A national health service runs regional stores that sort boxed medicines by hand. It wants to buy, by open tender, a delta picking robot hung in its own frame, with a camera and with infeed and take-away belts. The robot picks cartons at random from the infeed, turns them to a set angle and puts them down in order. One attendant feeds cartons and collects the sorted ones at the same end.

The cell works two shifts, indoors and dry, amid carton dust. Nothing may drip on the goods. The service provides a fence with a locked gate, and space for the controller outside it. Inside the fence there must be an emergency stop on every side, and fingers must not reach the belts' nips (ISO 13857). Later the robot may also serve trays that stand lower than the belts.

The maker builds packaging machines. No single tool may cost more than $10,000.

| Need | Target or limit |
|---|---|
| Quantity | 100 cells a year |
| Payload at the tool flange | 2 kg |
| Tool flange, for tools in stock | ISO 9409-1-31.5-4-M5 |
| Cartons, with the tool supplied | up to 0.3 kg and 30 mm tall; top face at least 50 x 50 mm |
| Rate, infeed to take-away | 60 cartons a minute |
| Repeatability of placing | ±0.5 mm |
| Working space | 700 mm across, 200 mm deep |
| Belts, to meet existing tables | at least 200 mm wide, top at 680 ± 10 mm, up to 0.4 m/s |
| Floor space, without leads | 3.2 x 1.5 m |
| Height | 2.2 m |
| Mass, without controller | 700 kg |
| Supply | two 220 V, 16 A single-phase sockets; air at 6 bar |
| Price | $45,000 |

---

**What sixty cartons a minute ask**

One second a carton leaves about 0.4 s for each crossing and 0.2 s for gripping and letting go. With lanes 540 mm apart and a short lift at both ends the path is 0.6 m. Speeding up for half of it and braking for the rest takes 4 x 0.6 / 0.4² = 15 m/s², with a peak of 3 m/s. I size the joints for twice that, 3 g.

**Two lanes that end at the attendant**

Two lanes in line would need 2 x 2.58 = 5.2 m, and the floor gives 3.2 m. They therefore lie side by side and run opposite ways: the front belt brings cartons in, and the rear one returns them to the same end. The 230 mm between the lanes holds both gearmotors and two cable trays. Closer lanes would shorten the crossing but leave less room for these.

**Reach, and how far the arms swing**

The shoulders lie 1,480 mm above the floor and 200 mm from the centre. The upper arms are 345 mm long and the rods 810 mm. At the limits asked, with the platform 350 mm to the far side and 800 mm down, its balls lie √(500² + 800²) = 943 mm from a shoulder. With a 346 mm arm, rods under 600 mm could not reach at all, and slightly longer ones would lie almost in line with the arm. With 810 mm the space is 800 mm across and 250 mm deep, for which the arms swing 41° up and 73° down. They may go to 42° and 85°.

Arm tubes (52 x 48 mm) and rods (14 x 12 mm) are bought carbon tube. A rod's tube weighs 44 g; in aluminium it would weigh about 75 g, and there are six to throw about.

**Torque at the shoulders**

The moving mass is 2 kg of payload and about 1.9 kg of platform, half shaft and half rods. At 15 m/s² it needs 59 N. If one level arm gives all of it, through rods that drop 641 mm over 495 mm, its torque is 59 x 641/495 x 0.345 = 26 Nm. Weight adds about 7 Nm, and the inertia of arm and motor about 5 Nm.

A 750 W servo motor with a 25:1 planetary gearbox gives 56 Nm rated, 150 Nm peak and 700°/s. The crossing asks about 380°/s. Direct-drive motors of this torque would take too much of the price. An ordinary gearbox with 5 arcmin of play would move the elbow by 0.5 mm, the whole allowance, so I take one of 1 arcmin: 0.1 mm. The gearbox's own bearing carries the arm.

**Turning cartons from above**

A motor on the platform is the simple way, but even 0.5 kg would take a quarter of the payload, and its cable would flex at every pick. A 200 W motor with a 7:1 gearbox stands in the base instead, and turns the tool through two universal joints and a ball spline. The robot's full space asks 622 to 959 mm between the joints; the telescope gives 594 to 1,019 mm. The drive is rated at 3.9 Nm and 1,500°/s, while half a turn in 0.4 s peaks at 900°/s.

**Joints that run dry**

Twelve hardened 16 mm balls sit in open sockets with moulded acetal liners, and springs of 120 N hold each pair of rods on. At 3 g in mid-space a rod carries 115 x 810/495 / 2 = 94 N, plus about 8 N of weight; elsewhere it may reach some 126 N. By estimate a ball lets go at 280 N where the pair is sheared most. A collision should thus part the joint before it breaks a rod.

**When an arm runs away**

At full speed and full load an arm holds about 40 J. Polyurethane buffers of 2.6 kN/mm meet it 0.5° beyond its range. They give √(2 x 40 / 2.6) = 5.5 mm and push with 14.4 kN, 57 mm from the axis: 820 Nm. Two 6 mm dowels on a 133 mm circle take 6.2 kN each from this torque. The buffers stand on the seal ring, so this torque goes into the housing and mostly bypasses the gears. The gearbox's bearing still feels most of the 14.4 kN.

**Body and frame**

Body, lid, motor housings and covers are sand-cast A356. A die-casting tool for the body, about 680 mm across, would far exceed $10,000. Pads, dowel holes and pilot are milled in one set-up.

The body hangs at three points, which cannot rock. The frame's three pads are faced after welding. Spacers of 90 mm leave room for the 80 mm lid, which lifts out between two short stubs.

The frame is mostly S235 tube, 120 x 120 x 4 mm. A 6 mm wall would add about 100 kg over 15 m of tube and break the mass limit.

**Belts, camera and cup**

Each belt is 214 mm wide and slides on a 3 mm aluminium bed between extruded sides, whose die is affordable. The slots take every plate and bracket without further drilling. A 120 W worm gearmotor turns a 100 mm drum at 520°/s: 0.45 m/s. Only the front belt has an encoder, since the robot puts down at fixed places on the rear one.

The camera hangs 606 mm above the front belt. At the belt's edge a 30 mm carton's top appears 107 x 30/576 = 6 mm out of place. A 34 mm cup on a 50 mm carton has 8 mm to spare. Placing allows only ±0.5 mm, though, so the controller must know each carton's height and correct its place by it.

At 0.8 bar of vacuum the cup, 31 mm inside its lip, holds 60 N. A 0.3 kg carton at 3 g, with friction of 0.5, needs 0.3 x (9.8 + 29.4/0.5) = 21 N.

**Leads and hoses**

Motor power and signals have plugs that cannot be swapped. Two hooks carry the leads and the air line past arm 1, to the rear left post. The vacuum hose follows the rear arm and one rod to a swivel on the platform. Between the lanes, signals and mains have separate trays.

**Building and servicing it**

Drives, arms, rods and platform are built on the bench. The body is hoisted and bolted up; then come arms, covers, centre shaft, platform and rods. The lanes are pushed in, levelled and tied to the frame by slotted stays, and the camera cabinet is screwed across them. Belts are tracked by two screws at the head end with all guards on. A pin through hub and ring sets each arm's zero.

**Check against the brief**

- Quantity: met by processes that suit 100 a year. Tool cost: not costed.
- Payload, 2 kg at the flange: met on torque in mid-space; the edge is to be tested. Flange: met.
- Cartons: met by estimate; the vacuum on leaky card is to be tested. One cup suits about 0.4 kg at 3 g; heavier goods need another tool.
- Turning: met, endless.
- Rate: to be tested. Repeatability: missed until the camera's error is corrected, then to be tested.
- Working space: met by the robot's reach, 800 x 250 mm. With this cup only its top 105 mm lies above the belts. That lifts one 30 mm carton over another; to serve lower trays, a lane must first make room for them.
- Belts: height and speed met, 677 mm and 0.45 m/s. Both are 214 mm wide, but the measuring wheel rides on the front one and leaves 182 mm beside it for cartons to pass: width missed there.
- Floor space and height: met, 2.84 x 1.32 m and 1.94 m.
- Mass: met by estimate, 610 kg.
- Supply: met by estimate; the robot's motors are rated at 2,450 W, or 11 A before losses.
- Stops: met, one on each side. The front one is a weak spot: it is only 441 mm above the floor and nearly 150 mm behind the rail's face, as its box hangs under the frame's rail. It must move to the front of a front post, at hand height, which adds some 30 mm to the depth.
- Nips: missed at one place. Under the ends of the lanes, pan and leg top together close the bottom to at least 159 mm from the nip, behind an 18 mm gap that asks 120 mm. On the front belt the measuring wheel's nip is open, though by estimate only 13 N press there. The encoder must move from this wheel to the free end of the drum's shaft, which also clears the belt's full width; slip on the drum has to be tested. It can go on only after the lane is pushed in, or it would hit the front left post.
- Dripping: balls and bushes run dry; spline and universal joints are to be tested. The air filter's bowl hangs above the front belt's edge, so it must be drained while no goods lie there. A leak would still drip on them: the filter must move to the rear left post, clear of both belts.
- Price: not costed. Stock drives, sand castings, sawn tube and the single belt encoder serve it.

One more weakness: the shoulders can swing further than the telescope's stroke. The controller must keep the platform in its space; beyond it cushions meet, and then the rods come off.

In the model below, front stop, encoder and filter still have their old places, and I won't release it before they move. The height correction is missing too, but can wait until the placing tests.

design.py (build123d, millimetres) builds the pieces and their assembly, and ends with product, the parts list, where each made piece names the folder of its shop programs. Its other words: bodies: what moves as one, the first standing still; joins: how the copies of a body hold; joints: a tree, each at 0 in the pose drawn; stops: copies that meet at the end of a range; loops: pins that close a linkage; couples: gears, screws, belts and cables; followers: pushed along until they touch; springs: their two ends; cables: drawn only; order: each copy with the way it comes from, and how far; show: about six seconds of the product at work; carries: the load of its use; yearly: how many are made in a year; spec: the ratings, loads, sizes and flows of such a product; drives: what moves each axis; tools: tool points with their payload; tolerances: datums, sizes and fits that matter, by piece. Part 1 of 5:

FILE: design.py
"""Four-axis delta sorting robot, 2 kg, hung in a welded frame over two belt conveyors with a vision cabinet."""

import functools
import math
from collections import defaultdict
from contextlib import contextmanager

from build123d import *


# Linkage
SHOULDER_Z = 1480  # shoulder axes over the floor
AZIMUTHS = (180, 300, 60)
SHOULDER_R = 200
ARM_L, ARM_DROP = 345, 25  # shoulder to elbow; the balls lie under the tube's axis
ROD_L, PAIR = 810, 104  # ball to ball along a rod, and across a pair
PLATFORM_R = 50
POSE = (-8, 0, -667)  # middle of the platform, from the middle of the shoulders
ARM_UP, ARM_DOWN, OVERRUN = 42, 85, 0.5  # the workspace, 800 across and 600 to 850 under the shoulders, takes 41.4 up and 73 down
ARM_RATIO, TURN_RATIO = 25, 7
PITCH = {3: 0.5, 4: 0.7, 5: 0.8, 6: 1, 8: 1.25, 10: 1.5, 12: 1.75}
CLEAR = {3: 3.4, 4: 4.5, 5: 5.5, 6: 6.6, 8: 9, 10: 11, 12: 13.5}
LEAD = 0.5  # lead-in chamfer
SLOT_TRAVEL, SLOT_PLAY = 2, 0.04  # a dowel that only clocks a piece stands in a slot, which points at the first dowel or the pilot
BOND, CLOCK_PIN = 0.2, (3, 6)  # glue line, on the diameter; the pin that sets a bonded piece on its tube


def polar(r, angle):
    return r * math.cos(math.radians(angle)), r * math.sin(math.radians(angle))


def circle_of(r, count, first=0):
    return [polar(r, first + 360 * k / count) for k in range(count)]


def turned_by(points, angle):
    c, s = polar(1, angle)
    return [(x * c - y * s, x * s + y * c) for x, y in points]


def three_of(points):
    return [p for k in range(3) for p in turned_by(points, 120 * k)]


def corners(x, y):
    return [(-x, -y), (x, -y), (x, y), (-x, y)]


# Base body and top plate: z from the shoulder axes, x out along an arm, y along its shoulder axis
BASE_TOP, STOCK, DRAFT = 240, 3, 2
DISH, DISH_BLEND, NECK_CORNER = [(60, 195), (200, 203), (300, 218), (338, 236), (364, 275)], 5, 16
DISH_ROOM = [(0, 206), (120, 206), (247, 220), (255, 228, -9), (256, BASE_TOP + STOCK), (0, BASE_TOP + STOCK)]
NECK = [(58, 53), (301, 53), (334, 101), (276, 201), (205, 214), (97, 214), (52, 100)]
NECK_Z, NECK_FLOOR, NECK_WALL = 163, 176, 12  # floor and wall
HUB_FLATS, HUB_Z, HUB_FLOOR, HUB_WALL = 226, 119, 131, 15.5  # floor and wall
HOUSING_TOP = 160
HOUSING_PAD = (200, 100, 188, 80)  # centre, length, width
HOUSING_BOLTS = [(x, y) for x in (130, 270) for y in (80, 122)]
HOUSING_DOWELS = [(160, 100), (240, 100)]  # pressed into the base
CABLE_HOLE, CABLE_HOLE_D = (200, 106), 40
SPOT_D, SPOT_DEPTH, BASE_EARTH = 20, 2, (238, 128)
BASE_TAP_DEPTH, BASE_DOWEL_DEPTH, BOARD_TAP_DEPTH, BOARD_R = 17.5, 10, 8, 2
FACET_TAP_DEPTH, FACET_WINDOW_R, FACET_WINDOW_DEPTH = 12, 9, 15
FACET_ANGLE, FACET_R, FACET_SHIFT, FACET_Z = 30, 334, -21, 200
FACET_WINDOW, FACET_PLATE, FACET_SCREWS = (76, 42), (104, 68, 4), corners(45, 28)
DISH_BOSSES = [((227, -126), 36, 202), ((286, -44), 24, 207)]  # place, diameter, underside
DISH_RIB, DISH_RIB_Z, DISH_RIB_DRAFT = [(274, -46), (298, -46), (298, 64), (274, 64)], 209, 15  # under each ear, from the small boss to the neck
HOSE_HOLE, HOSE_Z = turned_by([(195, -90)], 240)[0], 200
BASE_SCREWS = three_of([polar(274, a) for a in (-48, -38, -16, 2)])
BASE_DOWEL_ANGLES = (-7, 113)
BASE_DOWELS = [polar(274, a) for a in BASE_DOWEL_ANGLES]  # pressed into the top plate
BASE_SLOT = Pos(*BASE_DOWELS[1], BASE_TOP) * Rot(0, 0, sum(BASE_DOWEL_ANGLES) / 2)
TURN_PILOT, TURN_SEAT, TURN_SCREWS = 26, 50, circle_of(17, 4, 45)
BOARD, BOARD_HOLES, BOARD_AT, BOARD_ANGLE, BOARD_Z = (96, 64, 1.6), corners(43, 27), polar(180, -28), 62, 228
BOARD_POSTS = [(BOARD_AT[0] + x, BOARD_AT[1] + y) for x, y in turned_by(BOARD_HOLES, BOARD_ANGLE)]
PLATE_R, PLATE_T, PLATE_OPENING = 345, 20, 250
PLATE_TOP = BASE_TOP + PLATE_T
EAR_W, EAR_END, HANG_R, HANG_PITCH = 150, 402, 375, 52
HANG_INSET, EAR_NOTCH = 23, 28  # the middle bolt stands back and the ear is cut out, so that the arm is free to 49.4 degrees up
HANG_ROW = [(HANG_R, -HANG_PITCH), (HANG_R - HANG_INSET, 0), (HANG_R, HANG_PITCH)]
SPACER_D, SPACER_L = 36, 90
SPACER_SPIGOT, SPIGOT_SEAT, RING_DOWEL = (20, 5), 6, (16, 10)  # diameter and length, depth
EYES, EYE_LOBE = circle_of(334, 3, 60), 17
LID_R, LID_FLANGE, LID_SPOT = 318, 10, (12, 2)
LID_SCREWS = circle_of(308, 6, 30)
LID = [(0, 80), (20, 80), (286, 36, 950), (296, 23, 15), (297, 14), (301, LID_FLANGE, -4), (LID_R, LID_FLANGE), (LID_R, -STOCK), (0, -STOCK)]
LID_ROOM = [(0, -STOCK), (291, -STOCK), (290, 22), (283, 30, -9), (20, 74, -944), (0, 74)]
LID_BOSS, LID_BOSS_D, LID_BOSS_TOP = (95, 205), 36, 74
BRACKET = [(250, -203), (272, -172), (305, -102), (440, -102), (440, -240), (250, -240)]  # in the cell's x and y
BRACKET_T, BRACKET_SCREWS = 4, [polar(332, -20), polar(332, -38)]
EJECTOR_AT, FILTER_AT, UNIT_SCREWS = (305, -215), (412, -150), [(-9, 0), (9, 0)]
AIR_PORTS, SIGNAL_PORT, POWER_PORT = [(-19, 0), (19, 0)], (-23, 0), (21, 0)
POWER_FLANGE, POWER_HOLE, POWER_SCREWS = (38, 3), 29, corners(14.7, 14.7)  # MIL-DTL-5015, shell 20

# Shoulder: z along the axis from the arm's plane, y up, the arm toward -x
HOUSING_R, HOUSING_FACE, HOUSING_BACK, HOUSING_WALL, HOUSING_FRONT = 100, 55, 142, 18, 20
HOUSING_CEILING, SHELL_DRAFT, COVER_TAP_DEPTH, HOUSING_DOWEL_DEPTH = 140, 1.5, 13, 12
GEAR_PILOT, GEAR_FLANGE, GEAR_FLANGE_T, GEAR_RECESS = 120, 145, 8, 7.8  # flange gearbox, size 110
GEAR_SCREWS = circle_of(67.5, 8)
GEAR_DOWELS, GEAR_DOWEL = circle_of(66.5, 2, 22.5), (6, 28)  # through ring and flange into the housing: they keep the arm's zero, and take a crash
GEAR_DOWEL_SLIP, GEAR_DOWEL_ZONE = GEAR_DOWEL[0] + 0.02, 0.025  # the ring's holes, by a slip-fit reamer; position of the holes in ring and housing
GEAR_OUT_D, GEAR_OUT, GEAR_BACK = 80, 40, 170
OUT_PILOT, OUT_DOWEL, *OUT_SCREWS = 40, *circle_of(31.5, 8, 180)  # ISO 9409-1-63-7-M6
RING_D, RING_T, RING_BORE, RING_HEAD, RING_SINK = 149, 10, 82, 10, 5
RING_BACK = HOUSING_FACE + GEAR_RECESS - GEAR_FLANGE_T
RING_SKIRT, RING_RECESS = 3, RING_D + 1  # the skirt centres ring and seal on the rim of the gearbox's flange
LIP_SEAL = (80, 100, 7)  # DIN 3760
HUB_D, HUB_END, HUB_NECK, HUB_NOSE, HUB_POCKET = 80, -30, 54, 84, (46, 56)
HUB_PILOT, HUB_HEAD, HUB_SINK, HUB_DOWEL = 4, 11, 20, 9
HUB_WEB, HUB_STEP, HUB_COLLAR, HUB_WAIST_R = 20, 7, 6, 6  # toward the ring the neck is waisted to a web, which meets the buffers
# A buffer of 2.6 kN/mm gives 1 under the drive's 150 Nm. The 40 J of an arm at full speed with full load squeeze it by 5.5 (28%; 14.4 kN, 20 MPa)
# and end at 48.1 degrees up, or at 49.2 if the drive still pushes. The ring's dowels take the 820 Nm; the gearbox feels only its rotor's fifth.
BUFFER_D, BUFFER_L, BUFFER_STUD, BUFFER_LEVER = 30, 20, (8, 10), 57
STOP_H, STOP_FROM, STOP_FACE = 35, 12, HUB_WEB / 2 + BUFFER_L  # the ring's two lugs: height, and where they begin along and beside the arm
STOP_SIDES = [(-ARM_UP - OVERRUN, 1), (ARM_DOWN + OVERRUN, -1)]  # the arm's angle as it touches, and its side that does
ZERO_HOLE, ZERO_PIN, ZERO_GUIDE = (-56, 0), 6, 15  # a pin through hub and ring finds the arm's level, to master the encoder
COVER_FLANGE, COVER_WALL, GASKET_T, GASKET_GAP = 8, 5, 1.5, 1.25  # wall and gasket
DOME_R, DOME_RISE, DOME_L, DOME_EDGE, COVER_BLEND = 78, 72, 208, 45, 5
BROW_FROM, BROW_TO, BROW_T, BROW_R = 25, 130, 54, 145
COVER_LOW_SCREWS, COVER_TOP_SCREWS = [(-91, 0), (0, -91), (91, 0)], [(-90, 141), (90, 141)]
ARM_MOTOR = dict(frame=80, pilot=70, circle=90, screw=6, shaft=19, stub=35, length=155, brake=28)  # 750 W
TURN_MOTOR = dict(frame=60, pilot=50, circle=70, screw=4, shaft=14, stub=28, length=98, brake=0)  # 200 W
MOTOR_FLANGE, TURN_GEAR_L = 8, 72

# Arms
ARM_TUBE, ARM_BORE, ARM_SPIGOT, SPIGOT_BORE = 52, 48, 40, 40  # bore and spigots
ELBOW_T, ELBOW_RECESS, BAR_H = 22, (38, 2), 14
BALL_D, STUD_SEAT, STUD_THREAD, STUD_COLLAR, STUD_FLATS, STUD_FLATS_FROM, STUD_NECK = 16, 24, 14, 12, 10, 12, 7
BAR_W = PAIR - 2 * STUD_SEAT
ROD_D, ROD_BORE = 14, 12
SOCKET_R, SOCKET_L, SOCKET_SPIGOT, SOCKET_CUT, SOCKET_FLAT, SOCKET_BULGE = 11, 66, 28, 0.5, 12, 18
LINER_R, LINER_STEM, LINER_HEAD = 9.5, 3, (5.5, 1.5)
# A spring pulls with 120 N, of which the brace takes 25 and the ball 95. Without any friction a ball rides up the liner's cone at 380 N along the rod,
# and at 280 N where the pair is sheared most (30 degrees). The rated 2 kg put 126 N in a rod at 3 g, and 195 N at 5 g.
LINER_FLARE = 14  # the cup holds a cap of 76 degrees
SPRING_AT, SPRING_PIN, SPRING_D, SPRING_WIRE, SPRING_COILS, SPRING_STRETCH = 56, 4, 19, 2.5, 11, 15
STIRRUP_T, STIRRUP_W, STIRRUP_EYE_D, STIRRUP_GAP, STIRRUP_LEG, STIRRUP_R = 1.5, 8, 10, 20, 10.5, 1.5
STIRRUP_BUSH, SPRING_PIN_L = dict(bore=SPRING_PIN, d=5.5, length=3, flange=9.5, flange_t=0.75), 26
SPRING_HOOK = 17.5  # from a stirrup's pin to the wire of the spring's loop
SPRING_L = PAIR - 2 * SPRING_HOOK
COLLAR_D, COLLAR_L, TRUNNION_D, TRUNNION_L = 20, 21, 6, 4
BRACE_W, BRACE_T, BRACE_PAD, BRACE_SCREW, BRACE_HEAD = 20, 4.5, 50, 14, (8, 5)
BRACE_H = COLLAR_L / 2 + 0.2 + BRACE_T

# Platform and axis 4: z from the platform's balls
SWIVEL_Z, SWIVEL_D, SWIVEL_L, SWIVEL_SCREWS = -20, 40, 17, circle_of(16, 3, 60)
CLAMP_GAP = 0.5  # between swivel and platform, so that the screws clamp the outer rings even when both are 0.12 narrow
PLATFORM_TOP, PLATFORM_BOTTOM, PLATFORM_BOSS, PLATFORM_HOLES = 8, SWIVEL_Z + CLAMP_GAP, 50, circle_of(34, 3)
SPINDLE_BEARING, BEARING_SPACER_L = (12, 24, 6), 11  # 7901, a matched pair back to back
SPINDLE_D, SWIVEL_PILOT, SWIVEL_GAP, SWIVEL_PORT, SWIVEL_SEALS = 15, 3, 0.15, -28.5, (-22.5, -34.5)
TOOL_FACE, TOOL_FLANGE, TOOL_PILOT, TOOL_PIN = -46, (40, 8), (20, 5), 5  # ISO 9409-1-31.5-4-M5; diameters and depths
TOOL_SCREWS, TOOL_DOWEL = circle_of(15.75, 4, 45), polar(15.75, 180)
ADAPTER_T, ADAPTER_NECK, ADAPTER_END, ADAPTER_SEAL = 4, 20, -57, -43.75
CUP_THREAD = (9.728, 0.907, 9)  # G1/8: diameter, pitch, depth
CUP_L = 41
UPPER_JOINT, LOWER_JOINT = 78, 56  # over the shoulders, over the platform
FORK_L, FORK_BORE, FORK_SEAT, FORK_PIN_AT, FORK_PIN = 40, 10, 23, 32, 4
SLEEVE_D, SLEEVE_L, SPLINE_D, SPLINE_NUT, SLEEVE_WEB = 30, 70, 10, (21, 33), 3
NUT_AT, SPLINE_KEY, CIRCLIP, CUSHION_L = 5, (3, 16), (22, 1), 8  # key: width, length; circlip: groove, thickness
STROKE_IN, STROKE_OUT = 95, 330
CENTRE_TUBE, CENTRE_BORE, PISTON_L, TUBE_END_L, TUBE_END_SEAT = 20, 17, 16, 42, 34  # bore and piston
FLANGE_D, FLANGE_T, FLANGE_BORE = 46, 6, 20

# Frame
POST, POST_WALL, POST_R = 120, 4, 8
FRAME_W, FRAME_D, BEAM_Z = 1600, 1200, 1815
POSTS = corners((FRAME_W - POST) / 2, (FRAME_D - POST) / 2)
FOOT, FOOT_T, ANCHORS = 210, 20, corners(82, 82)
LOW_RAIL_Z, WAIST_RAIL_Z, CAP_T = 547, 878, 4
CROSS_BEAM, PAD, PAD_R, PAD_STOCK = (100, 80), (150, 70, 25), 368, 5
STUB_L = 176  # two stubs carry the right-hand pads, so that the lid lifts out between them
EARTH_TAP_DEPTH, LUG_T, LUG_L, FRAME_EARTH_AT = 8, 2, 14, (100, 520)
EARTH_LUGS = {"Earth lug": (4, 7.6), "Bonding lug": (6, 11)}  # for 1.5 and 4 mm2: the barrel's diameter, and how far it stands from the screw
WELD_STUD, WELD_COLLAR, STUD_HOLE, FLANGE_NUT = (6, 16), (7.5, 0.8), 8, (14.2, 1.1, 10, 6)  # ISO 13918 PT; ISO 4161: flange, its rim, flats, height
STOP_BOX, STOP_BOX_WALL, STOP_BOX_STUDS = (68, 52), 4, [(-46, 0), (46, 0)]  # side and depth
WAIST_STOP_Y, POST_STOP_Z, CABINET_STOP = -100, 1090, (58, 383)  # emergency stops at hand height: at the head end, the rear lane and the infeed
BUNDLE_D, BUNDLE_Y, BUNDLE_Z = 28, 502, (1750, 1400)  # the robot's three leads, tied to the rear left post
HOOK_BAR, HOOK_R, HOOK_LEG, HOOK_OUT, HOOK_DROP, HOOK_TIP = (4, 20), 12, 30, 62, 72, 25  # two hooks carry them past the elbow of arm 1
HOOK_Y, HOOK_Z = (-90, 90), 1830

# Conveyors: x from the middle of their length, y from the middle of a lane
CONVEYOR_X, LANE_Y, CONVEYOR_L, CONVEYOR_W = -670, 270, 2580, 310
LANE_RUNS = (1, -1)  # along x: the front belt brings the goods; the rear one takes the sorted ones back through the cabinet, and off its open tail
SIDE_W, SIDE_H, SIDE_Z, SIDE_SLOTS, SIDE_WALL = 30, 125, 555, (20, 90), 2.5
SLOT_W, SLOT_LIP = 8.2, 2.5
ROLLER_D, ROLLER_L, ROLLER_Z, TAIL_X, HEAD_X = 100, 246, 625, -1235, 1175
TAKE_UP, SPINDLE_END_D = 40, 15  # two screws draw the head roller along its slots, to stretch and track the belt
CROWN = 0.5  # end rollers and drum fall by this over their outer quarters
BED_T, BED_ENDS, BED_SCREWS = 3, (TAIL_X + 25, HEAD_X - TAKE_UP / 2 - 25), (-1100, 0, 1100)
BED_CLEAR, BED_SINK, BED_HEAD_SUNK = 3.8, 7.6, 0.4  # wide, as the holes lie far apart; a head that sits off centre still lies under the belt
LEDGE_W, LEDGE_T, LEDGE_ENDS = 14, 5, (BED_ENDS[0] + 15, BED_ENDS[1] - 15)
BELT_T, BELT_W = 2, 214
BED_TOP = ROLLER_Z + ROLLER_D / 2
SNUB_D, SNUB_X, DRUM_Z, DRUM_X = 60, 45, 448, (176, -895)
SNUB_Z = ROLLER_Z - ROLLER_D / 2 - BELT_T - SNUB_D / 2
CELL_PLATE = 6
END_PLATE, END_SCREWS = (78, 90), corners(28, (SIDE_SLOTS[1] - SIDE_SLOTS[0]) / 2)
END_PLATE_Z = SIDE_Z + sum(SIDE_SLOTS) / 2
DRIVE_PLATE = [(-100, -58), (100, -58), (100, 147), (-100, 147)]
DRIVE_HANGERS, DRIVE_TIES, DRIVE_BOLTS = [(x, SIDE_Z + SIDE_SLOTS[0] - DRUM_Z) for x in (-70, 70)], [(-85, -48), (85, -48)], corners(32, 32)
DRIVE_SNUBS = [(x, SNUB_Z - DRUM_Z) for x in (-SNUB_X, SNUB_X)]
GEARHEAD, TIE_D, TIE_TAP, DRIVE_EARTH = 94, 16, 17, (72, 40)
CHEEK_L, HEAD_COVER_L, PAN_L, PAN_LIP = 54, 156, 218, 52
RAMP_ANGLE, RAMP_GAP, RAMP_BEVEL, RAMP_LAND = 10, 0.5, 30, 0.3  # the head cover's tongue, which skims the belt
STAY_X, STAY_W, STAY_R, STAY_PITCH = (-620, 304), 44, 8, 24  # two stays fix each conveyor to its long rail; x in the cell
STAY_DROP, STAY_END, STAY_PLAY = 48, 17, 8  # from the profile down to the studs, beyond a slot's middle, and a slot's travel
TRAY, TRAY_SIDES, TRAY_X, TRAY_SCREWS = (1750, 75), (-30, -8, 10), (95, -155), (-750, -250, 250, 750)  # floor, lip and back from the slot
TRAY_WINDOW, TRAY_PITCH = (150, 53), 250
RAIL, RAIL_X, RAIL_Z, RAIL_SCREWS, RAIL_BRACKET_W = (480, 30, 15), -1010, 706, (-125, 175), 30
GUARD_SCREW_Y, GUARD_TOP, GUARD_GAP, BEARING_FLANGE = 100, 120, 2, 12
GUARD_NOSE = 71  # from the drum to the edge of a guard's top flange
GUARD_WAY = [(5, 0, 0), (0, 0, -140), (25, 0, 0), (0, 0, -50)]  # a guard comes off round its snub roller, then round its tie rod
LEG, LEG_WALL, LEG_R, LEG_Z, LEG_PLUG, LEG_PITCH, FOOT_NUT = 40, 2, 4, 100, 12, 1020, 10.8
LEG_Y = (CONVEYOR_W - LEG) / 2
LEG_TOP_HOLES = [(-35, s * (CONVEYOR_W - SIDE_W) / 2) for s in (-1, 1)]
WHEEL_D, WHEEL_X, WHEEL_FACES, ENCODER_SCREWS = 80, -950, (-17, -29), [(-15, 6), (15, 6)]
WHEEL_Z = BED_TOP + BELT_T + WHEEL_D / 2
ENCODER_HANGERS = [(x, SIDE_Z + SIDE_SLOTS[1] - WHEEL_Z) for x in (-57, 29, 65)]
ENCODER_PIVOT, ENCODER_ANCHORS = (-32, 24), [(32, -27), (32, 46)]  # from the wheel's axis; spring and weight press it on the belt with 13 N
PIVOT_POST, PIVOT_BUSH, ANCHOR_PIN = (12, 50), dict(bore=8, d=10, length=7.5, flange=15, flange_t=1), (5, 35)
ANCHOR_NECK, ANCHOR_OUT = (3, 1.6), (PIVOT_POST[1] + PIVOT_BUSH["flange_t"]) / 2  # diameter and width; the spring lies midway between bracket and arm
WHEEL_SPRING_D, WHEEL_SPRING_WIRE = 8, 0.8
WHEEL_HOOK = (ANCHOR_PIN[0] + WHEEL_SPRING_WIRE) / 2  # from a pin's axis to the spring's end
WHEEL_SPRING_L = math.dist(*ENCODER_ANCHORS) + 2 * WHEEL_HOOK
BOXES = {"Speed controller": (-1137, 85, 145, 110), "Terminal box": (455, 305, 175, 120), "Button box": (805, 240, 180, 140)}  # x, width, height, depth
BOX_DROP = 70  # on spacers, the two large boxes open under the frame's front rail
LUG, BOX_LUG_T, BOX_GLAND_L, DOOR_MARGIN = 13, 4, 20, 15
BOX_GLANDS = {"Speed controller": [(20, 0), (-20, 0)], "Terminal box": [(x, 0) for x in (-60, -40, -20, 20, 50, 80)],
              "Button box": [(x, 0) for x in (-80, -40, 0, 40, 80, -100)] + [(x, -35) for x in (-80, -50, 50, 80)]}
MAINS_GLAND = (0, -60)

# Vision cabinet and portal
CABINET_X, CABINET_W, CABINET_H, SHEET, SHEET_R = -1148, 570, 720, 1.5, 2
CABINET_D, CABINET_Z = 2 * LANE_Y + CONVEYOR_W, SIDE_Z + SIDE_H
HATCH, HATCH_AT, HATCH_GAP, HINGE_GAP, LOCK_X = (267, 245), (4, 543), 1.5, 7, 97
LIGHT_X, LIGHT_Z, LIGHT_PITCH, CABINET_GLAND = 198, 370, 48, (-177, 692)
LIGHT, LIGHT_TIP, LIGHT_SKEW = (24, 68), 8, 25  # section, the flat of each end cap, and the angle at which it passes between the skirts
HATCH_R, GLAND_HOLE = 2, 12.5
TUNNEL = (250, 130)
SKIRT, SKIRT_INSET, SIDE_HOLES, SIDE_HOLE_D = 36, 7, [(-58, 408), (-58, 358), (-6, 48)], 9
SKIRT_FOOT, SKIRT_EAR = 29, 14  # a skirt's flange lies on the profile, and is screwed down this far beyond each side of the cabinet
BAR, BAR_L, PORTAL_H, PORTAL_X, PORTAL_Y = 40, 460, 1600, -1128, -530
ANGLE_HOLE, ANGLE_T = 24, 6
DIMMER_Z, PORTAL_TIE_Z = (1024, 612), (1280, 1090, 800, 430, 200)
DIMMER_SIDES, DIMMER_T, DIMMER_KNOB, DIMMER_LAMP, DIMMER_TIES = (-22, 42), 34, (0, -88), (-8, -21), (-32, -110)
STRETCHER_TIE_X, LEG_TIE_Z = -1000, 350
# The camera looks down on the middle of the front belt. From 606 its lens takes in 330 across the belt's 214, and sees the top of a 30 mm item 6 out of place at most.
CAMERA_SCREWS, CAMERA_SHIFT = [(-32, 0), (32, 0)], 30  # it shifts across the lane in two slots

SCREWS = {
    "Hanger bolt": ("ISO4762", 12, 130), "Base bolt": ("ISO4762", 10, 35), "Housing bolt": ("ISO4762", 10, 30), "Lid screw": ("ISO4762", 6, 20),
    "Ring screw": ("ISO4762", 5, 25), "Lug screw": ("ISO4762", 5, 60), "Socket screw": ("ISO4762", 3, 8), "Tool screw": ("ISO4762", 5, 10),
    "Hub screw": ("ISO4762", 6, 60), "Arm motor screw": ("ISO4762", 6, 20), "Turn motor screw": ("ISO4762", 4, 16), "Cover screw": ("ISO4762", 5, 20),
    "Brow screw": ("ISO4762", 5, 65),
    "Flange screw": ("ISO7380", 4, 25), "Board screw": ("ISO4762", 3, 8), "Plate screw": ("ISO4762", 4, 12), "Valve screw": ("ISO4762", 4, 12),
    "Piston screw": ("ISO4762", 4, 16),
    "Swivel screw": ("ISO4762", 3, 35), "Brace screw": ("ISO4762", 4, 25), "Arm clamp screw": ("ISO4762", 5, 16), "Turn clamp screw": ("ISO4762", 4, 12),
    "Slot screw": ("ISO7380", 6, 12), "Spindle bolt": ("ISO4762", 8, 50), "Tie bolt": ("ISO4762", 8, 20), "Bed screw": ("ISO10642", 3, 8),
    "Bearing bolt": ("ISO4762", 10, 30),
    "Gearhead bolt": ("ISO4762", 6, 100), "Encoder screw": ("ISO4762", 4, 12), "Box screw": ("ISO7380", 4, 6), "Cabinet screw": ("ISO4762", 6, 8),
    "Tongue screw": ("ISO7380", 4, 8), "Box bolt": ("ISO4762", 6, 80), "Skirt screw": ("ISO7380", 6, 8),
    "Earth screw": ("ISO7380", 6, 8), "Guard screw": ("ISO7380", 5, 12), "Tension screw": ("ISO4762", 8, 160),
}


# Features that many pieces share


def facing(at, way, across=None):
    """A place whose z points the given way."""
    return Location(Plane(origin=at, x_dir=across, z_dir=way))


def on_top(points, z):
    return [Pos(x, y, z) for x, y in points]


def beneath(points, z):
    return [Pos(x, y, z) * Rot(180, 0, 0) for x, y in points]


def outline(points, plane=Plane.XY):
    """A closed sketch through the points; one with a third number is reached by an arc of that radius."""
    with BuildSketch(plane) as sketch:
        with BuildLine():
            for a, b in zip(points, points[1:] + points[:1]):
                RadiusArc(a[:2], b[:2], b[2]) if len(b) > 2 else Line(a[:2], b[:2])
        make_face()
    return sketch.sketch


def turn(profile, mode=Mode.ADD):
    """Revolves a profile of (radius, z) about z."""
    revolve(outline(profile, Plane.XZ), Axis.Z, mode=mode)


def disc(d, z0, z1, at=(0, 0), mode=Mode.ADD):
    with Locations((*at, (z0 + z1) / 2)):
        Cylinder(d / 2, abs(z1 - z0), mode=mode)


def block(xs, ys, zs, mode=Mode.ADD):
    with Locations(tuple(sum(span) / 2 for span in (xs, ys, zs))):
        Box(*(abs(b - a) for a, b in (xs, ys, zs)), mode=mode)


def holes(places, d, depth, lead=0):
    with Locations(*places):
        Cylinder(d / 2, depth, align=(Align.CENTER, Align.CENTER, Align.MAX), mode=Mode.SUBTRACT)
        if lead:
            Cone(d / 2, d / 2 + lead, lead, align=(Align.CENTER, Align.CENTER, Align.MAX), mode=Mode.SUBTRACT)


def pegs(places, d, length):
    with Locations(*places):
        Cylinder(d / 2, length, align=(Align.CENTER, Align.CENTER, Align.MIN))


def tapped(places, d, depth, pitch=None):
    """Blind threads, drilled two pitches deeper."""
    pitch = pitch or PITCH[d]
    holes(places, d, depth)
    holes(places, d - pitch, depth + 2 * pitch)


def drafted(sketch, z0, z1, angle, mode=Mode.ADD):
    """Extrudes a sketch from z0 to z1, narrowing as it goes."""
    face = Pos(0, 0, z0) * sketch.face()
    extrude(face if face.normal_at().Z * (z1 - z0) > 0 else -face, abs(z1 - z0), taper=angle, mode=mode)


def rounded(points, r, inset=0):
    with BuildSketch() as sketch:
        Polygon(*points, align=None)
        if inset:
            offset(amount=-inset, kind=Kind.INTERSECTION)
        fillet(sketch.vertices(), r)
    return sketch.sketch


def flat_piece(sketch, t, *bores):
    """A plate on z = 0, with (points, diameter) for each set of holes."""
    with BuildPart() as plate:
        extrude(sketch, t, dir=(0, 0, 1))
        for points, d in bores:
            holes(on_top(points, t), d, t)
    return plate.part


def folded(long, high, t, r, plane=Plane.YZ):
    """The section of an angle that is bent from sheet; its outer corner is the origin."""
    with BuildSketch(plane) as section:
        Polygon((0, 0), (long, 0), (long, t), (t, t), (t, high), (0, high), align=None)
        for corner, radius in ((0, r + t), (t, r)):
            fillet(section.vertices().sort_by_distance((corner, corner, 0))[0], radius)
    return section.sketch


def slots(places, travel, width, depth):
    """Along each place's y."""
    with BuildSketch() as plan:
        SlotCenterToCenter(travel, width, rotation=90)
    for at in places:
        extrude(at * plan.sketch, -depth, mode=Mode.SUBTRACT)


def dowel_slot(at, d, depth):
    """Along the place's y, with a lead-in."""
    slots([at], SLOT_TRAVEL, d + SLOT_PLAY, depth)
    chamfer(edges(Select.LAST).group_by(Axis(at))[-1], LEAD)


def sleeve(d, bore, z0, z1):
    with BuildPart() as piece:
        disc(d, z0, z1)
        disc(bore, z0, z1, mode=Mode.SUBTRACT)
    return piece.part


def revolved(profile):
    with BuildPart() as piece:
        turn(profile)
    return piece.part


def clock_seat(r, z, side=1):
    """Where a clocking pin goes into the wall of a round piece, on x."""
    return facing((side * r, 0, z), (side, 0, 0))


def carbon_tube(d, bore, z0, z1, pins):
    """Its holes for the clocking pins are drilled in one line, in one set-up."""
    with BuildPart() as tube:
        add(sleeve(d, bore, z0, z1))
        holes([clock_seat(d / 2, z) for z in pins], CLOCK_PIN[0], d / 2)
    return tube.part


def box_tube(w, h, wall, r, length):
    with BuildPart() as tube:
        with BuildSketch():
            RectangleRounded(w, h, r)
            RectangleRounded(w - 2 * wall, h - 2 * wall, r - wall, mode=Mode.SUBTRACT)
        extrude(amount=length)
    return tube.part


# Standard parts


@functools.cache
def make_screw(kind, d, length):
    with BuildPart() as screw:
        if kind == "ISO4762":
            head, high = {3: 5.5, 4: 7, 5: 8.5, 6: 10, 8: 13, 10: 16, 12: 18}[d], d
            crown = [(d / 2, 0), (head / 2, 0), (head / 2, 0.9 * d), (head / 2 - 0.1 * d, d)]
        elif kind == "ISO7380":
            head, high = {3: 5.7, 4: 7.6, 5: 9.5, 6: 10.5, 8: 14}[d], 0.55 * d
            crown = [(d / 2, 0), (head / 2, 0), (head / 2, 0.08 * d), (0.38 * d, high, -0.9 * d)]
        else:
            high, crown = 0, [(d / 2, -0.62 * d), (1.12 * d, 0)]
        turn([(0, -length), (d / 2 - 0.5, -length), (d / 2, 0.5 - length), *crown, (0, high)])
        with BuildSketch(Plane.XY.offset(high)):
            RegularPolygon((0.4 if kind == "ISO4762" else 0.3) * d, 6, major_radius=False)
        extrude(amount=-0.55 * (high or 0.62 * d), mode=Mode.SUBTRACT)
    return screw.part


@functools.cache
def make_dowel(d, length):
    return revolved([(0, 0), (0.4 * d, 0), (d / 2, 0.1 * d), (d / 2, length - 0.1 * d), (0.4 * d, length), (0, length)])


def make_tight_pin(d, length):
    """A grooved or slotted pin, 0.2 to 0.4 oversize as bought, drawn plain and as fitted"""
    return make_dowel(d + 0.04, length)


def make_nut(d, flats, high):
    with BuildPart() as nut:
        with BuildSketch():
            RegularPolygon(flats / 2, 6, major_radius=False)
            Circle(d / 2, mode=Mode.SUBTRACT)
        extrude(amount=high)
    return nut.part


def make_bush(bore, d, length, flange, flange_t):
    """Dry-running plastic, as pressed in; the flange's back is z = 0."""
    inside, outside = bore / 2 + 0.05, d / 2 + 0.02
    return revolved([(inside, -flange_t), (flange / 2, -flange_t), (flange / 2, 0), (outside, 0), (outside, length - flange_t), (inside, length - flange_t)])


def make_set_screw():
    with BuildPart() as screw:
        turn([(0, -5), (1.5, -5), (2, -4.5), (2, 0), (0, 0)])
        with BuildSketch():
            RegularPolygon(1, 6, major_radius=False)
        extrude(amount=-2, mode=Mode.SUBTRACT)
    return screw.part


def make_gland():
    with BuildPart() as gland:
        turn([(0, -8), (6, -8), (6, 5.5), (8.4, 5.5), (8.4, 17), (6, 22), (0, 22)])
        with BuildSketch():
            RegularPolygon(7.5, 6, major_radius=False)
        extrude(amount=3.5)
        disc(6.5, -8, 22, mode=Mode.SUBTRACT)
    return gland.part


def make_earth_lug(barrel, reach):
    """Ring terminal with its toothed washer"""
    with BuildPart() as lug:
        disc(12, 0, LUG_T)
        block((0, reach), (0.5 - barrel / 2, barrel / 2 - 0.5), (0, LUG_T))
        disc(barrel, 0, LUG_L, (reach, 0))
        disc(6.4, 0, LUG_T, mode=Mode.SUBTRACT)
    return lug.part


def make_weld_stud():
    (d, length), (collar, collar_t) = WELD_STUD, WELD_COLLAR
    return revolved([(0, 0), (collar / 2, 0), (collar / 2, collar_t), (d / 2, collar_t), (d / 2, length - LEAD), (d / 2 - LEAD, length), (0, length)])


def make_flange_nut():
    flange, rim, flats, high = FLANGE_NUT
    with BuildPart() as nut:
        add(make_nut(WELD_STUD[0], flats, high))
        add(sleeve(flange, WELD_STUD[0], 0, rim))
    return nut.part


# Frame

POST_L, TOP_BEAM_L, LONG_RAIL_L, SIDE_RAIL_L = BEAM_Z - FOOT_T, FRAME_W - 2 * CAP_T, FRAME_W - 2 * POST, FRAME_D - 2 * POST


def make_post():
    return box_tube(POST, POST, POST_WALL, POST_R, POST_L)


def make_top_beam():
    return box_tube(POST, POST, POST_WALL, POST_R, TOP_BEAM_L)


def make_long_rail():
    return box_tube(POST, POST, POST_WALL, POST_R, LONG_RAIL_L)


def make_side_rail():
    return box_tube(POST, POST, POST_WALL, POST_R, SIDE_RAIL_L)


def make_cross_beam():
    return box_tube(*CROSS_BEAM, POST_WALL, POST_R, SIDE_RAIL_L)


def make_hanger_stub():
    return box_tube(*CROSS_BEAM, POST_WALL, POST_R, STUB_L)


def make_stub_cap():
    return flat_piece(rounded(corners(CROSS_BEAM[0] / 2 - 1, CROSS_BEAM[1] / 2 - 1), POST_R), CAP_T)


def make_foot_plate():
    return flat_piece(rounded(corners(FOOT / 2, FOOT / 2), 15), FOOT_T, (ANCHORS, 18), ([(0, 0)], 20))


def make_beam_cap():
    return flat_piece(rounded(corners(POST / 2 - 1, POST / 2 - 1), POST_R), CAP_T)


PAD_HOLES = [(t, PAD_R - r) for r, t in HANG_ROW]


def make_hanger_pad():
    """The three are faced, tapped and bored in one set-up of the welded frame."""
    with BuildPart() as pad:
        block((-PAD[0] / 2, PAD[0] / 2), (-PAD[1] / 2, PAD[1] / 2), (0, PAD[2]))
        holes(beneath(PAD_HOLES, 0), 12, PAD[2])
        holes(beneath(PAD_HOLES[1:2], 0), RING_DOWEL[0], RING_DOWEL[1] / 2 + LEAD, LEAD)
    return pad.part


SPIGOT_R = SPACER_SPIGOT[0] / 2 + 0.02
SPACER = [(SPIGOT_R - LEAD, -SPACER_SPIGOT[1]), (SPIGOT_R, LEAD - SPACER_SPIGOT[1]), (SPIGOT_R, 0), (SPACER_D / 2 - 1, 0), (SPACER_D / 2, 1), (SPACER_D / 2, SPACER_L - 1),
          (SPACER_D / 2 - 1, SPACER_L)]
SPACER_SEAT = [(RING_DOWEL[0] / 2 + LEAD, SPACER_L), (RING_DOWEL[0] / 2, SPACER_L - LEAD), (RING_DOWEL[0] / 2, SPACER_L - RING_DOWEL[1] / 2),
               (CLEAR[12] / 2, SPACER_L - RING_DOWEL[1] / 2)]


def make_spacer():
    """Its spigot is pressed into the top plate; its head can take a ring dowel."""
    return revolved([(CLEAR[12] / 2, -SPACER_SPIGOT[1]), *SPACER, *SPACER_SEAT])


def make_ring_dowel():
    """Its lower half is tight in the spacer; its upper half slips into the pad."""
    tight, slip, length = RING_DOWEL[0] / 2 + 0.02, RING_DOWEL[0] / 2 - 0.01, RING_DOWEL[1]
    return revolved([(6.5, 0), (tight - LEAD, 0), (tight, LEAD), (tight, length / 2), (slip, length / 2), (slip, length - LEAD), (slip - LEAD, length), (6.5, length)])


HOOK_EYE, HOOK_START = (BUNDLE_D + HOOK_BAR[0]) / 2, (HOOK_BAR[0] / 2, HOOK_R + HOOK_LEG)


def make_cable_hook():
    """Flat bar: down the rail's face, out along x, down, round under the leads and up again"""
    x, z = HOOK_START
    with BuildPart() as hook:
        with BuildLine(Plane.XZ) as bar:
            FilletPolyline(HOOK_START, (x, 0), (HOOK_OUT, 0), (HOOK_OUT, -HOOK_DROP), radius=HOOK_R)
            JernArc((HOOK_OUT, -HOOK_DROP), (0, -1), HOOK_EYE, 180)
            Line((HOOK_OUT + 2 * HOOK_EYE, -HOOK_DROP), (HOOK_OUT + 2 * HOOK_EYE, HOOK_TIP - HOOK_DROP))
        with BuildSketch(Plane.XY.offset(z)):
            with Locations((x, 0)):
                Rectangle(*HOOK_BAR)
        sweep(path=bar.line)
    return hook.part


TIE_BASE, STRAP = (28, 4), (1.4, 4.8)  # width and height; thickness and width


def make_cable_tie():
    """On its self-adhesive base; the leads run along y."""
    eye = facing((0, -STRAP[1] / 2, TIE_BASE[1] + BUNDLE_D / 2), (0, 1, 0))
    with BuildPart() as tie:
        extrude(rounded(corners(TIE_BASE[0] / 2, TIE_BASE[0] / 2), 2), TIE_BASE[1])
        add(eye * sleeve(BUNDLE_D + 2 * STRAP[0], BUNDLE_D, 0, STRAP[1]))
        block((-50, -BUNDLE_D / 2 - 0.5), (-STRAP[1] / 2, STRAP[1] / 2), (eye.position.Z, eye.position.Z + STRAP[0]))
    return tie.part


STOP_BOX_GLAND = facing((0, -STOP_BOX[0] / 2, STOP_BOX[1] / 2), (0, -1, 0))


def make_stop_box():
    """Its back is z = 0, and its gland points down"""
    (side, depth), inside = STOP_BOX, STOP_BOX[0] / 2 - STOP_BOX_WALL
    with BuildPart() as box:
        extrude(rounded(corners(side / 2, side / 2), 6), depth)
        with BuildSketch():
            SlotCenterToCenter(math.dist(*STOP_BOX_STUDS), 2 * STUD_HOLE)
        extrude(amount=BOX_LUG_T)
        block((-inside, inside), (-inside, inside), (STOP_BOX_WALL, depth - STOP_BOX_WALL), Mode.SUBTRACT)
        holes(on_top(STOP_BOX_STUDS, BOX_LUG_T), STUD_HOLE, BOX_LUG_T)
        holes(on_top([(0, 0)], depth), 22, STOP_BOX_WALL)
        pegs([STOP_BOX_GLAND], 15, BOX_GLAND_L)
    return box.part


# Base

FACETS = [Rot(0, 0, FACET_ANGLE + 120 * k) * facing((FACET_R, FACET_SHIFT, FACET_Z), (1, 0, 0), (0, 1, 0)) for k in range(3)]
FACET_TAPS = [facet * Pos(x, y) for facet in FACETS for x, y in FACET_SCREWS]
PLATE_BRACKET_SCREWS = turned_by(BRACKET_SCREWS, -AZIMUTHS[0])


BASE_HEXAGON = circle_of(HUB_FLATS / math.sqrt(3), 6)


def base_star(inset, corner):
    with BuildSketch() as star:
        Polygon(*BASE_HEXAGON, align=None)
        for k in range(3):
            Polygon(*turned_by(NECK, 120 * k), align=None)
        if inset:
            offset(amount=-inset, kind=Kind.INTERSECTION)
        fillet(star.vertices(), corner)
    return star.sketch


def dish_rib():
    with BuildPart() as rib:
        drafted(rounded(DISH_RIB, 10), DISH_RIB_Z + 15, DISH_RIB_Z, DISH_RIB_DRAFT)
        fillet(rib.edges().group_by(Axis.Z)[0], 3)
    return rib.part


@functools.cache
def base_skin():
    """A shallow dish with three necks for the motor housings and a hub for axis 4, with its machining stock."""
    x, y, length, width = HOUSING_PAD
    top, rib = DISH[-1][1], dish_rib()
    with BuildPart() as skin:
        drafted(base_star(0, NECK_CORNER), top - 5, NECK_Z, DRAFT)
        with BuildSketch(Plane.XZ):
            with BuildLine():
                Spline(*DISH, tangents=((1, 0), (1, 2)))
                Polyline(DISH[-1], (0, top), (0, DISH[0][1]), DISH[0])
            make_face()
        revolve(axis=Axis.Z)
        fillet(skin.edges(Select.NEW), DISH_BLEND)
        drafted(rounded(circle_of(2 * (FACET_R + 5.5), 3, FACET_ANGLE + 60), 200), BASE_TOP + STOCK, HUB_Z, DRAFT / 2, Mode.INTERSECT)
        drafted(rounded(BASE_HEXAGON, NECK_CORNER, (top - 5 - NECK_Z) * math.tan(math.radians(DRAFT)) + 0.5), NECK_Z, HUB_Z - STOCK, DRAFT)
        for k in range(3):
            drafted(rounded(turned_by([(x + u, y + v) for u, v in corners(length / 2, width / 2)], 120 * k), 8), NECK_Z, HOUSING_TOP - STOCK, 35)
            for at, d, under in DISH_BOSSES:
                with Locations((*turned_by([at], 120 * k)[0], under + 9)):
                    Cone(d / 2 - 3, d / 2 + 3, 18)
                fillet(skin.edges(Select.LAST).sort_by(Axis.Z)[0], 3)
            add(Rot(0, 0, 120 * k) * rib)
        with Locations((*HOSE_HOLE, HOSE_Z + 6)):
            Cone(12, 16, 12)
    return skin.part


def base_pocket(plan, top, floor):
    with BuildPart() as pocket:
        drafted(plan, top, floor, DRAFT)
        fillet(pocket.edges().group_by(Axis.Z)[0], 4)
    return pocket.part


@functools.cache
def base_hollow():
    with BuildPart() as hollow:
        turn(DISH_ROOM)
        add(base_pocket(base_star(NECK_WALL, 10), BASE_TOP + STOCK, NECK_FLOOR))
        add(base_pocket(rounded(BASE_HEXAGON, 14, HUB_WALL), NECK_FLOOR + 8, HUB_FLOOR + STOCK))
        with Locations(*on_top(BOARD_POSTS, BOARD_Z + STOCK - 14)):
            Cone(8, 6, 28, mode=Mode.SUBTRACT)
    return hollow.part


def make_base_body():
    with BuildPart() as base:
        add(base_skin())
        add(base_hollow(), mode=Mode.SUBTRACT)
        disc(720, BASE_TOP, BASE_TOP + STOCK, mode=Mode.SUBTRACT)
        disc(270, HUB_Z - STOCK, HUB_Z, mode=Mode.SUBTRACT)
        x, y, length, width = HOUSING_PAD
        for k, facet in enumerate(FACETS):
            with Locations(Rot(0, 0, 120 * k) * Pos(x, y, HOUSING_TOP - STOCK / 2)):
                Box(length, width, STOCK, mode=Mode.SUBTRACT)
            with Locations(facet * Pos(0, 0, 10)):
                Box(220, 100, 20, mode=Mode.SUBTRACT)
            with BuildSketch(Plane(facet)):
                RectangleRounded(*FACET_WINDOW, FACET_WINDOW_R)
            extrude(amount=-FACET_WINDOW_DEPTH, mode=Mode.SUBTRACT)
        tapped(FACET_TAPS, 4, FACET_TAP_DEPTH)
        bolts = three_of(HOUSING_BOLTS)
        holes(on_top(bolts, NECK_FLOOR), CLEAR[10], 20)
        holes(on_top([*bolts, BASE_EARTH], NECK_FLOOR + 1), SPOT_D, SPOT_DEPTH + 1)
        tapped(on_top([BASE_EARTH], NECK_FLOOR - SPOT_DEPTH), 6, EARTH_TAP_DEPTH)
        holes(beneath(three_of(HOUSING_DOWELS), HOUSING_TOP), 8, 20, LEAD)
        holes(on_top(three_of([CABLE_HOLE]), NECK_FLOOR), CABLE_HOLE_D, 20)
        holes(on_top([(0, 0)], HUB_FLOOR + STOCK), TURN_SEAT, STOCK)
        holes(on_top([(0, 0)], HUB_FLOOR), TURN_PILOT, 20, LEAD)
        holes(on_top(TURN_SCREWS, HUB_FLOOR), CLEAR[4], 20)
        tapped(on_top(BASE_SCREWS, BASE_TOP), 10, BASE_TAP_DEPTH)
        holes(on_top(BASE_DOWELS[:1], BASE_TOP), 8, BASE_DOWEL_DEPTH, LEAD)
        dowel_slot(BASE_SLOT, 8, BASE_DOWEL_DEPTH)
        holes(on_top(BOARD_POSTS, BOARD_Z + STOCK), 16, STOCK)
        tapped(on_top(BOARD_POSTS, BOARD_Z), 3, BOARD_TAP_DEPTH)
        holes(beneath([HOSE_HOLE], HOSE_Z), 12, 25)
    return base.part


def top_plate_plan():
    with BuildSketch() as plan:
        Circle(PLATE_R)
        with PolarLocations(EAR_END - 50, 3):
            RectangleRounded(100, EAR_W, 12)
        with Locations(*EYES):
            Circle(EYE_LOBE)
        with PolarLocations(HANG_R - HANG_INSET + SPACER_D / 2 + EAR_NOTCH, 3):
            Circle(EAR_NOTCH, mode=Mode.SUBTRACT)
        Circle(PLATE_OPENING, mode=Mode.SUBTRACT)
    return plan.sketch


def make_top_plate():
    """A ring with three ears that hang on the spacers."""
    with BuildPart() as plate:
        add(flat_piece(top_plate_plan(), PLATE_T, (three_of(HANG_ROW), CLEAR[12]), (BASE_SCREWS, CLEAR[10]), (BASE_DOWELS, 8), (EYES, 8),
                       (LID_SCREWS + PLATE_BRACKET_SCREWS, 6)))
        holes(on_top(three_of(HANG_ROW), PLATE_T), SPACER_SPIGOT[0], SPIGOT_SEAT)
        with Locations(*on_top(three_of(HANG_ROW), PLATE_T - SPIGOT_SEAT)):
            Cone(0, SPACER_SPIGOT[0] / 2, 0.3 * SPACER_SPIGOT[0], align=(Align.CENTER, Align.CENTER, Align.MAX), mode=Mode.SUBTRACT)  # the drill's point
    return plate.part


def lid_skin():
    with BuildPart() as skin:
        turn(LID)
        with Locations((*LID_BOSS, LID_BOSS_TOP - 14)):
            Cone(LID_BOSS_D / 2 + 2, LID_BOSS_D / 2 - 1, 28)
        fillet(skin.edges(Select.NEW), 3)
    return skin.part


def make_lid():
    with BuildPart() as lid:
        add(lid_skin())
        turn(LID_ROOM, Mode.SUBTRACT)
        disc(2 * LID_R + 2, -STOCK, 0, mode=Mode.SUBTRACT)
        holes(on_top(LID_SCREWS, LID_FLANGE), CLEAR[6], LID_FLANGE)
        holes(on_top(LID_SCREWS, LID_FLANGE + 2), LID_SPOT[0], LID_SPOT[1] + 2)
    return lid.part


def make_lifting_eye():
    """DIN 580 M8."""
    with BuildPart() as eye:
        turn([(0, -13), (4, -13), (4, 0), (10, 0), (10, 3), (6, 8), (0, 8)])
        with Locations(Pos(0, 0, 19) * Rot(90, 0, 0)):
            Torus(14, 4)
    return eye.part


def facet_plate(*bores):
    return flat_piece(rounded(corners(FACET_PLATE[0] / 2, FACET_PLATE[1] / 2), 4), FACET_PLATE[2], (FACET_SCREWS, CLEAR[4]), *bores)


POWER_TAPS = [(POWER_PORT[0] + x, POWER_PORT[1] + y) for x, y in POWER_SCREWS]

def make_plug_plate():
    return facet_plate(([SIGNAL_PORT], 20), ([POWER_PORT], POWER_HOLE), (POWER_TAPS, 3))


def make_air_plate():
    return facet_plate((AIR_PORTS, 12))


def make_service_plate():
    return facet_plate(([(0, 0)], 16))


def make_socket_outlet():
    """Round panel socket M23, with an M20 x 1.5 neck."""
    return revolved([(0, -14), (8.5, -14), (8.5, -8), (10, -8), (10, 0), (14, 0), (14, 10), (11.5, 10), (11.5, 24), (0, 24)])


def make_cable_plug():
    return revolved([(11.5, 12), (14.5, 12), (15, 13), (15, 34), (12, 36), (12, 58), (13.5, 58), (13.5, 70), (9, 76), (9, 92), (0, 92), (0, 24), (11.5, 24)])


def make_power_socket():
    with BuildPart() as socket:
        add(flat_piece(rounded(corners(POWER_FLANGE[0] / 2, POWER_FLANGE[0] / 2), 4), POWER_FLANGE[1], (POWER_SCREWS, 3.1)))
        disc(POWER_HOLE - 0.4, -14, 0)
        disc(31.75, POWER_FLANGE[1], 22)
    return socket.part


def make_power_plug():
    return revolved([(15.875, 10), (18, 10), (18.5, 11), (18.5, 30), (15, 32), (15, 56), (17, 56), (17, 72), (10, 78), (10, 92), (0, 92), (0, 22), (15.875, 22)])


def small_plug(d):
    """A round plug whose lead leaves at 4 diameters from its face"""
    return revolved([(0, 0), (d / 2, 0), (d / 2, d), (0.4 * d, 1.1 * d), (0.4 * d, 3 * d), (0.3 * d, 4 * d), (0, 4 * d)])


def dust_cap(thread_d):
    r = thread_d / 2
    return revolved([(0, 0), (r + 1.5, 0), (r + 3.5, -2), (r + 3.5, -16), (r, -16), (r, -4), (0, -4)])


def make_release_button():
    return revolved([(0, -26), (6.5, -26), (6.5, -8), (8, -8), (8, 0), (10, 0), (10, 3), (6, 3), (6, 6), (0, 6)])


def make_air_fitting():
    return revolved([(3, -20), (5, -20), (5, -8), (6, -8), (6, 0), (9, 0), (9, 6), (7, 6), (7, 20), (3, 20)])


def make_air_coupling():
    """Where the shop's air comes in"""
    return revolved([(3, 0), (12, 0), (12, 24), (10, 26), (10, 40), (6, 42), (6, 50), (3, 50)])


def make_brake_board():
    return flat_piece(rounded(corners(BOARD[0] / 2, BOARD[1] / 2), BOARD_R), BOARD[2], (BOARD_HOLES, 3.2))


BRACKET_UNIT_HOLES = [(x + u, y + v) for x, y in (EJECTOR_AT, FILTER_AT) for u, v in UNIT_SCREWS]


def make_valve_bracket():
    return flat_piece(rounded(BRACKET, 6), BRACKET_T, (BRACKET_SCREWS, CLEAR[6]), (BRACKET_UNIT_HOLES, CLEAR[4]))


def make_ejector():
    with BuildPart() as ejector:
        block((-21, 14), (-16, 16), (0, 52))
        fillet(ejector.edges().filter_by(Axis.X), 3)
        pegs([facing((14, 0, 26), (1, 0, 0))], 50, 8)
        pegs([facing((0, 16, z), (0, 1, 0)) for z in (14, 38)], 12, 8)
        holes(beneath(UNIT_SCREWS, 0), 4, 10)
    return ejector.part


def make_vacuum_valve():
    with BuildPart() as valve:
        block((-34, -21), (-15, 15), (0, 54))
        fillet(valve.edges().filter_by(Axis.X), 3)
    return valve.part


def make_silencer():
    return revolved([(0, 0), (22, 0), (22, 100), (24, 100), (24, 112), (18, 119), (0, 119)])


def make_filter_head():
    with BuildPart() as head:
        turn([(0, 0), (15, 0), (15, -30), (19, -34), (19, -45), (12, -45), (12, -53), (0, -53)])
        holes(on_top(UNIT_SCREWS, 0), 4, 10)
    return head.part


def make_filter_body():
    with BuildPart() as body:
        block((-22, 22), (-22, 22), (-77, -45))
        chamfer(body.edges().filter_by(Axis.Z), 5)
        pegs([facing((22 * s, 0, -62), (s, 0, 0)) for s in (-1, 1)], 14, 14)
        disc(40, -85, -77)
        disc(24, -54, -45, mode=Mode.SUBTRACT)
    return body.part


def make_filter_bowl():
    return revolved([(23, -77), (23, -150), (14, -160, 11), (6, -160), (6, -174), (0, -174), (0, -157), (13, -157), (20, -149, -9), (20, -77)])


# Shoulder


def horseshoe(r, top, corner):
    """The outline of housing and cover: round below the axis, square above."""
    with BuildSketch() as sketch:
        add(outline([(r, top), (-r, top), (-r, 0), (0, -r, -r), (r, 0, -r)]))
        fillet(sketch.vertices().group_by(Axis.Y)[-1], corner)
    return sketch.sketch


HOUSING_BOLT_PLACES = [facing((SHOULDER_R - x, HOUSING_TOP, y), (0, 1, 0)) for x, y in HOUSING_BOLTS]
HOUSING_DOWEL_PLACES = [facing((SHOULDER_R - x, HOUSING_TOP, y), (0, 1, 0), (0, 0, 1)) for x, y in HOUSING_DOWELS]
HOUSING_CABLE_PLACE = facing((SHOULDER_R - CABLE_HOLE[0], HOUSING_TOP, CABLE_HOLE[1]), (0, 1, 0))
HOUSING_ROOF = HOUSING_TOP - HOUSING_CEILING + 4


def housing_skin():
    with BuildPart() as skin:
        drafted(horseshoe(HOUSING_R, HOUSING_TOP + 5, 5), HOUSING_BACK + STOCK, HOUSING_FACE - STOCK, SHELL_DRAFT)
    return skin.part


def housing_hollow():
    with BuildPart() as hollow:
        drafted(horseshoe(HOUSING_R - HOUSING_WALL, HOUSING_CEILING, 10), HOUSING_BACK + STOCK, HOUSING_FACE + HOUSING_FRONT, SHELL_DRAFT)
        fillet(hollow.edges().group_by(Axis.Z)[0], 5)
        with Locations((0, 0, HOUSING_FACE + (HOUSING_FRONT - STOCK) / 2)):
            Cone(GEAR_PILOT / 2 - 4, GEAR_PILOT / 2 - 3, HOUSING_FRONT + STOCK)
    return hollow.part


def make_motor_housing():
    with BuildPart() as housing:
        add(housing_skin())
        add(housing_hollow(), mode=Mode.SUBTRACT)
        block((-110, 110), (-110, HOUSING_TOP), (HOUSING_FACE, HOUSING_BACK), Mode.INTERSECT)
        holes(beneath([(0, 0)], HOUSING_FACE), RING_RECESS, GEAR_RECESS)
        holes(beneath([(0, 0)], HOUSING_FACE + GEAR_RECESS), GEAR_PILOT, HOUSING_FRONT - GEAR_RECESS, LEAD)
        holes(beneath(GEAR_SCREWS, HOUSING_FACE), 5, HOUSING_FRONT + 2)
        holes(beneath(GEAR_DOWELS, HOUSING_FACE + GEAR_RECESS), GEAR_DOWEL[0], HOUSING_FRONT - GEAR_RECESS + 2, LEAD)
        tapped(on_top(COVER_LOW_SCREWS + COVER_TOP_SCREWS, HOUSING_BACK), 5, COVER_TAP_DEPTH)
        holes(HOUSING_BOLT_PLACES, 10, HOUSING_ROOF + 4)
        holes(HOUSING_DOWEL_PLACES[:1], 8, HOUSING_DOWEL_DEPTH, LEAD)
        dowel_slot(HOUSING_DOWEL_PLACES[1], 8, HOUSING_DOWEL_DEPTH)
        holes([HOUSING_CABLE_PLACE], CABLE_HOLE_D, HOUSING_ROOF)
    return housing.part


def stadium(r):
    with BuildSketch() as sketch:
        with Locations((0, DOME_RISE / 2)):
            SlotCenterToCenter(DOME_RISE, 2 * r, rotation=90)
    return sketch.sketch


def dome(r, length, edge):
    with BuildPart() as body:
        drafted(stadium(r), -STOCK, length, SHELL_DRAFT)
        fillet(body.edges().group_by(Axis.Z)[-1], edge)
    return body.part


@functools.cache
def cover_skin():
    """An oval dome on a flange that swells to a brow under the base's neck."""
    side = [(-110, -STOCK), (-110, COVER_FLANGE), (BROW_FROM, COVER_FLANGE), (BROW_TO, BROW_T, -BROW_R), (170, BROW_T), (170, -STOCK)]
    with BuildPart() as skin:
        drafted(horseshoe(HOUSING_R, HOUSING_TOP, 5), -STOCK, BROW_T + 2, SHELL_DRAFT)
        extrude(outline(side, Plane.YZ), 110, both=True, mode=Mode.INTERSECT)
        add(dome(DOME_R, DOME_L, DOME_EDGE))
        fillet(skin.edges(Select.NEW), COVER_BLEND)
    return skin.part


def cover_hollow():
    return dome(DOME_R - COVER_WALL, DOME_L - COVER_WALL, DOME_EDGE - COVER_WALL)


def make_motor_cover():
    with BuildPart() as cover:
        add(cover_skin())
        add(cover_hollow(), mode=Mode.SUBTRACT)
        block((-110, 110), (-110, 170), (-STOCK, 0), Mode.SUBTRACT)
        holes(beneath(COVER_LOW_SCREWS + COVER_TOP_SCREWS, 0), CLEAR[5], BROW_T)
    return cover.part


def make_cover_gasket():
    with BuildSketch() as plan:
        add(horseshoe(HOUSING_R - 0.5, HOUSING_TOP - 0.5, 5))
        add(horseshoe(HOUSING_R - HOUSING_WALL, HOUSING_CEILING + 6, 12), mode=Mode.SUBTRACT)
    return flat_piece(plan.sketch, GASKET_T, (COVER_LOW_SCREWS + COVER_TOP_SCREWS, CLEAR[5]))


STOP_TOP = -RING_T - STOP_H
RING_OUTSIDE = [(RING_D / 2 - 1, STOP_TOP), (RING_D / 2, STOP_TOP + 1), (RING_D / 2, RING_SKIRT - LEAD), (RING_D / 2 - LEAD, RING_SKIRT)]
RING_INSIDE = [(GEAR_FLANGE / 2 + LEAD, RING_SKIRT), (GEAR_FLANGE / 2, RING_SKIRT - LEAD), (GEAR_FLANGE / 2, 0), (LIP_SEAL[1] / 2 + LEAD, 0), (LIP_SEAL[1] / 2, -LEAD),
               (LIP_SEAL[1] / 2, -LIP_SEAL[2] - 0.5), (RING_BORE / 2, -LIP_SEAL[2] - 0.5), (RING_BORE / 2, STOP_TOP)]
STOP_LUGS = [turned_by([(-x, s * y) for x, y in ((STOP_FROM, STOP_FACE), (RING_D, STOP_FACE), (RING_D, RING_D), (STOP_FROM, RING_D))][::s], a) for a, s in STOP_SIDES]
BUFFERS = [Rot(0, 0, a) * facing((-BUFFER_LEVER, s * STOP_FACE, STOP_TOP + STOP_H / 2), (0, -s, 0)) for a, s in STOP_SIDES]
LUG_SCREWS = [GEAR_SCREWS[2], GEAR_SCREWS[7]]  # one goes through each lug, close behind its buffer
RING_SCREWS = [at for at in GEAR_SCREWS if at not in LUG_SCREWS]
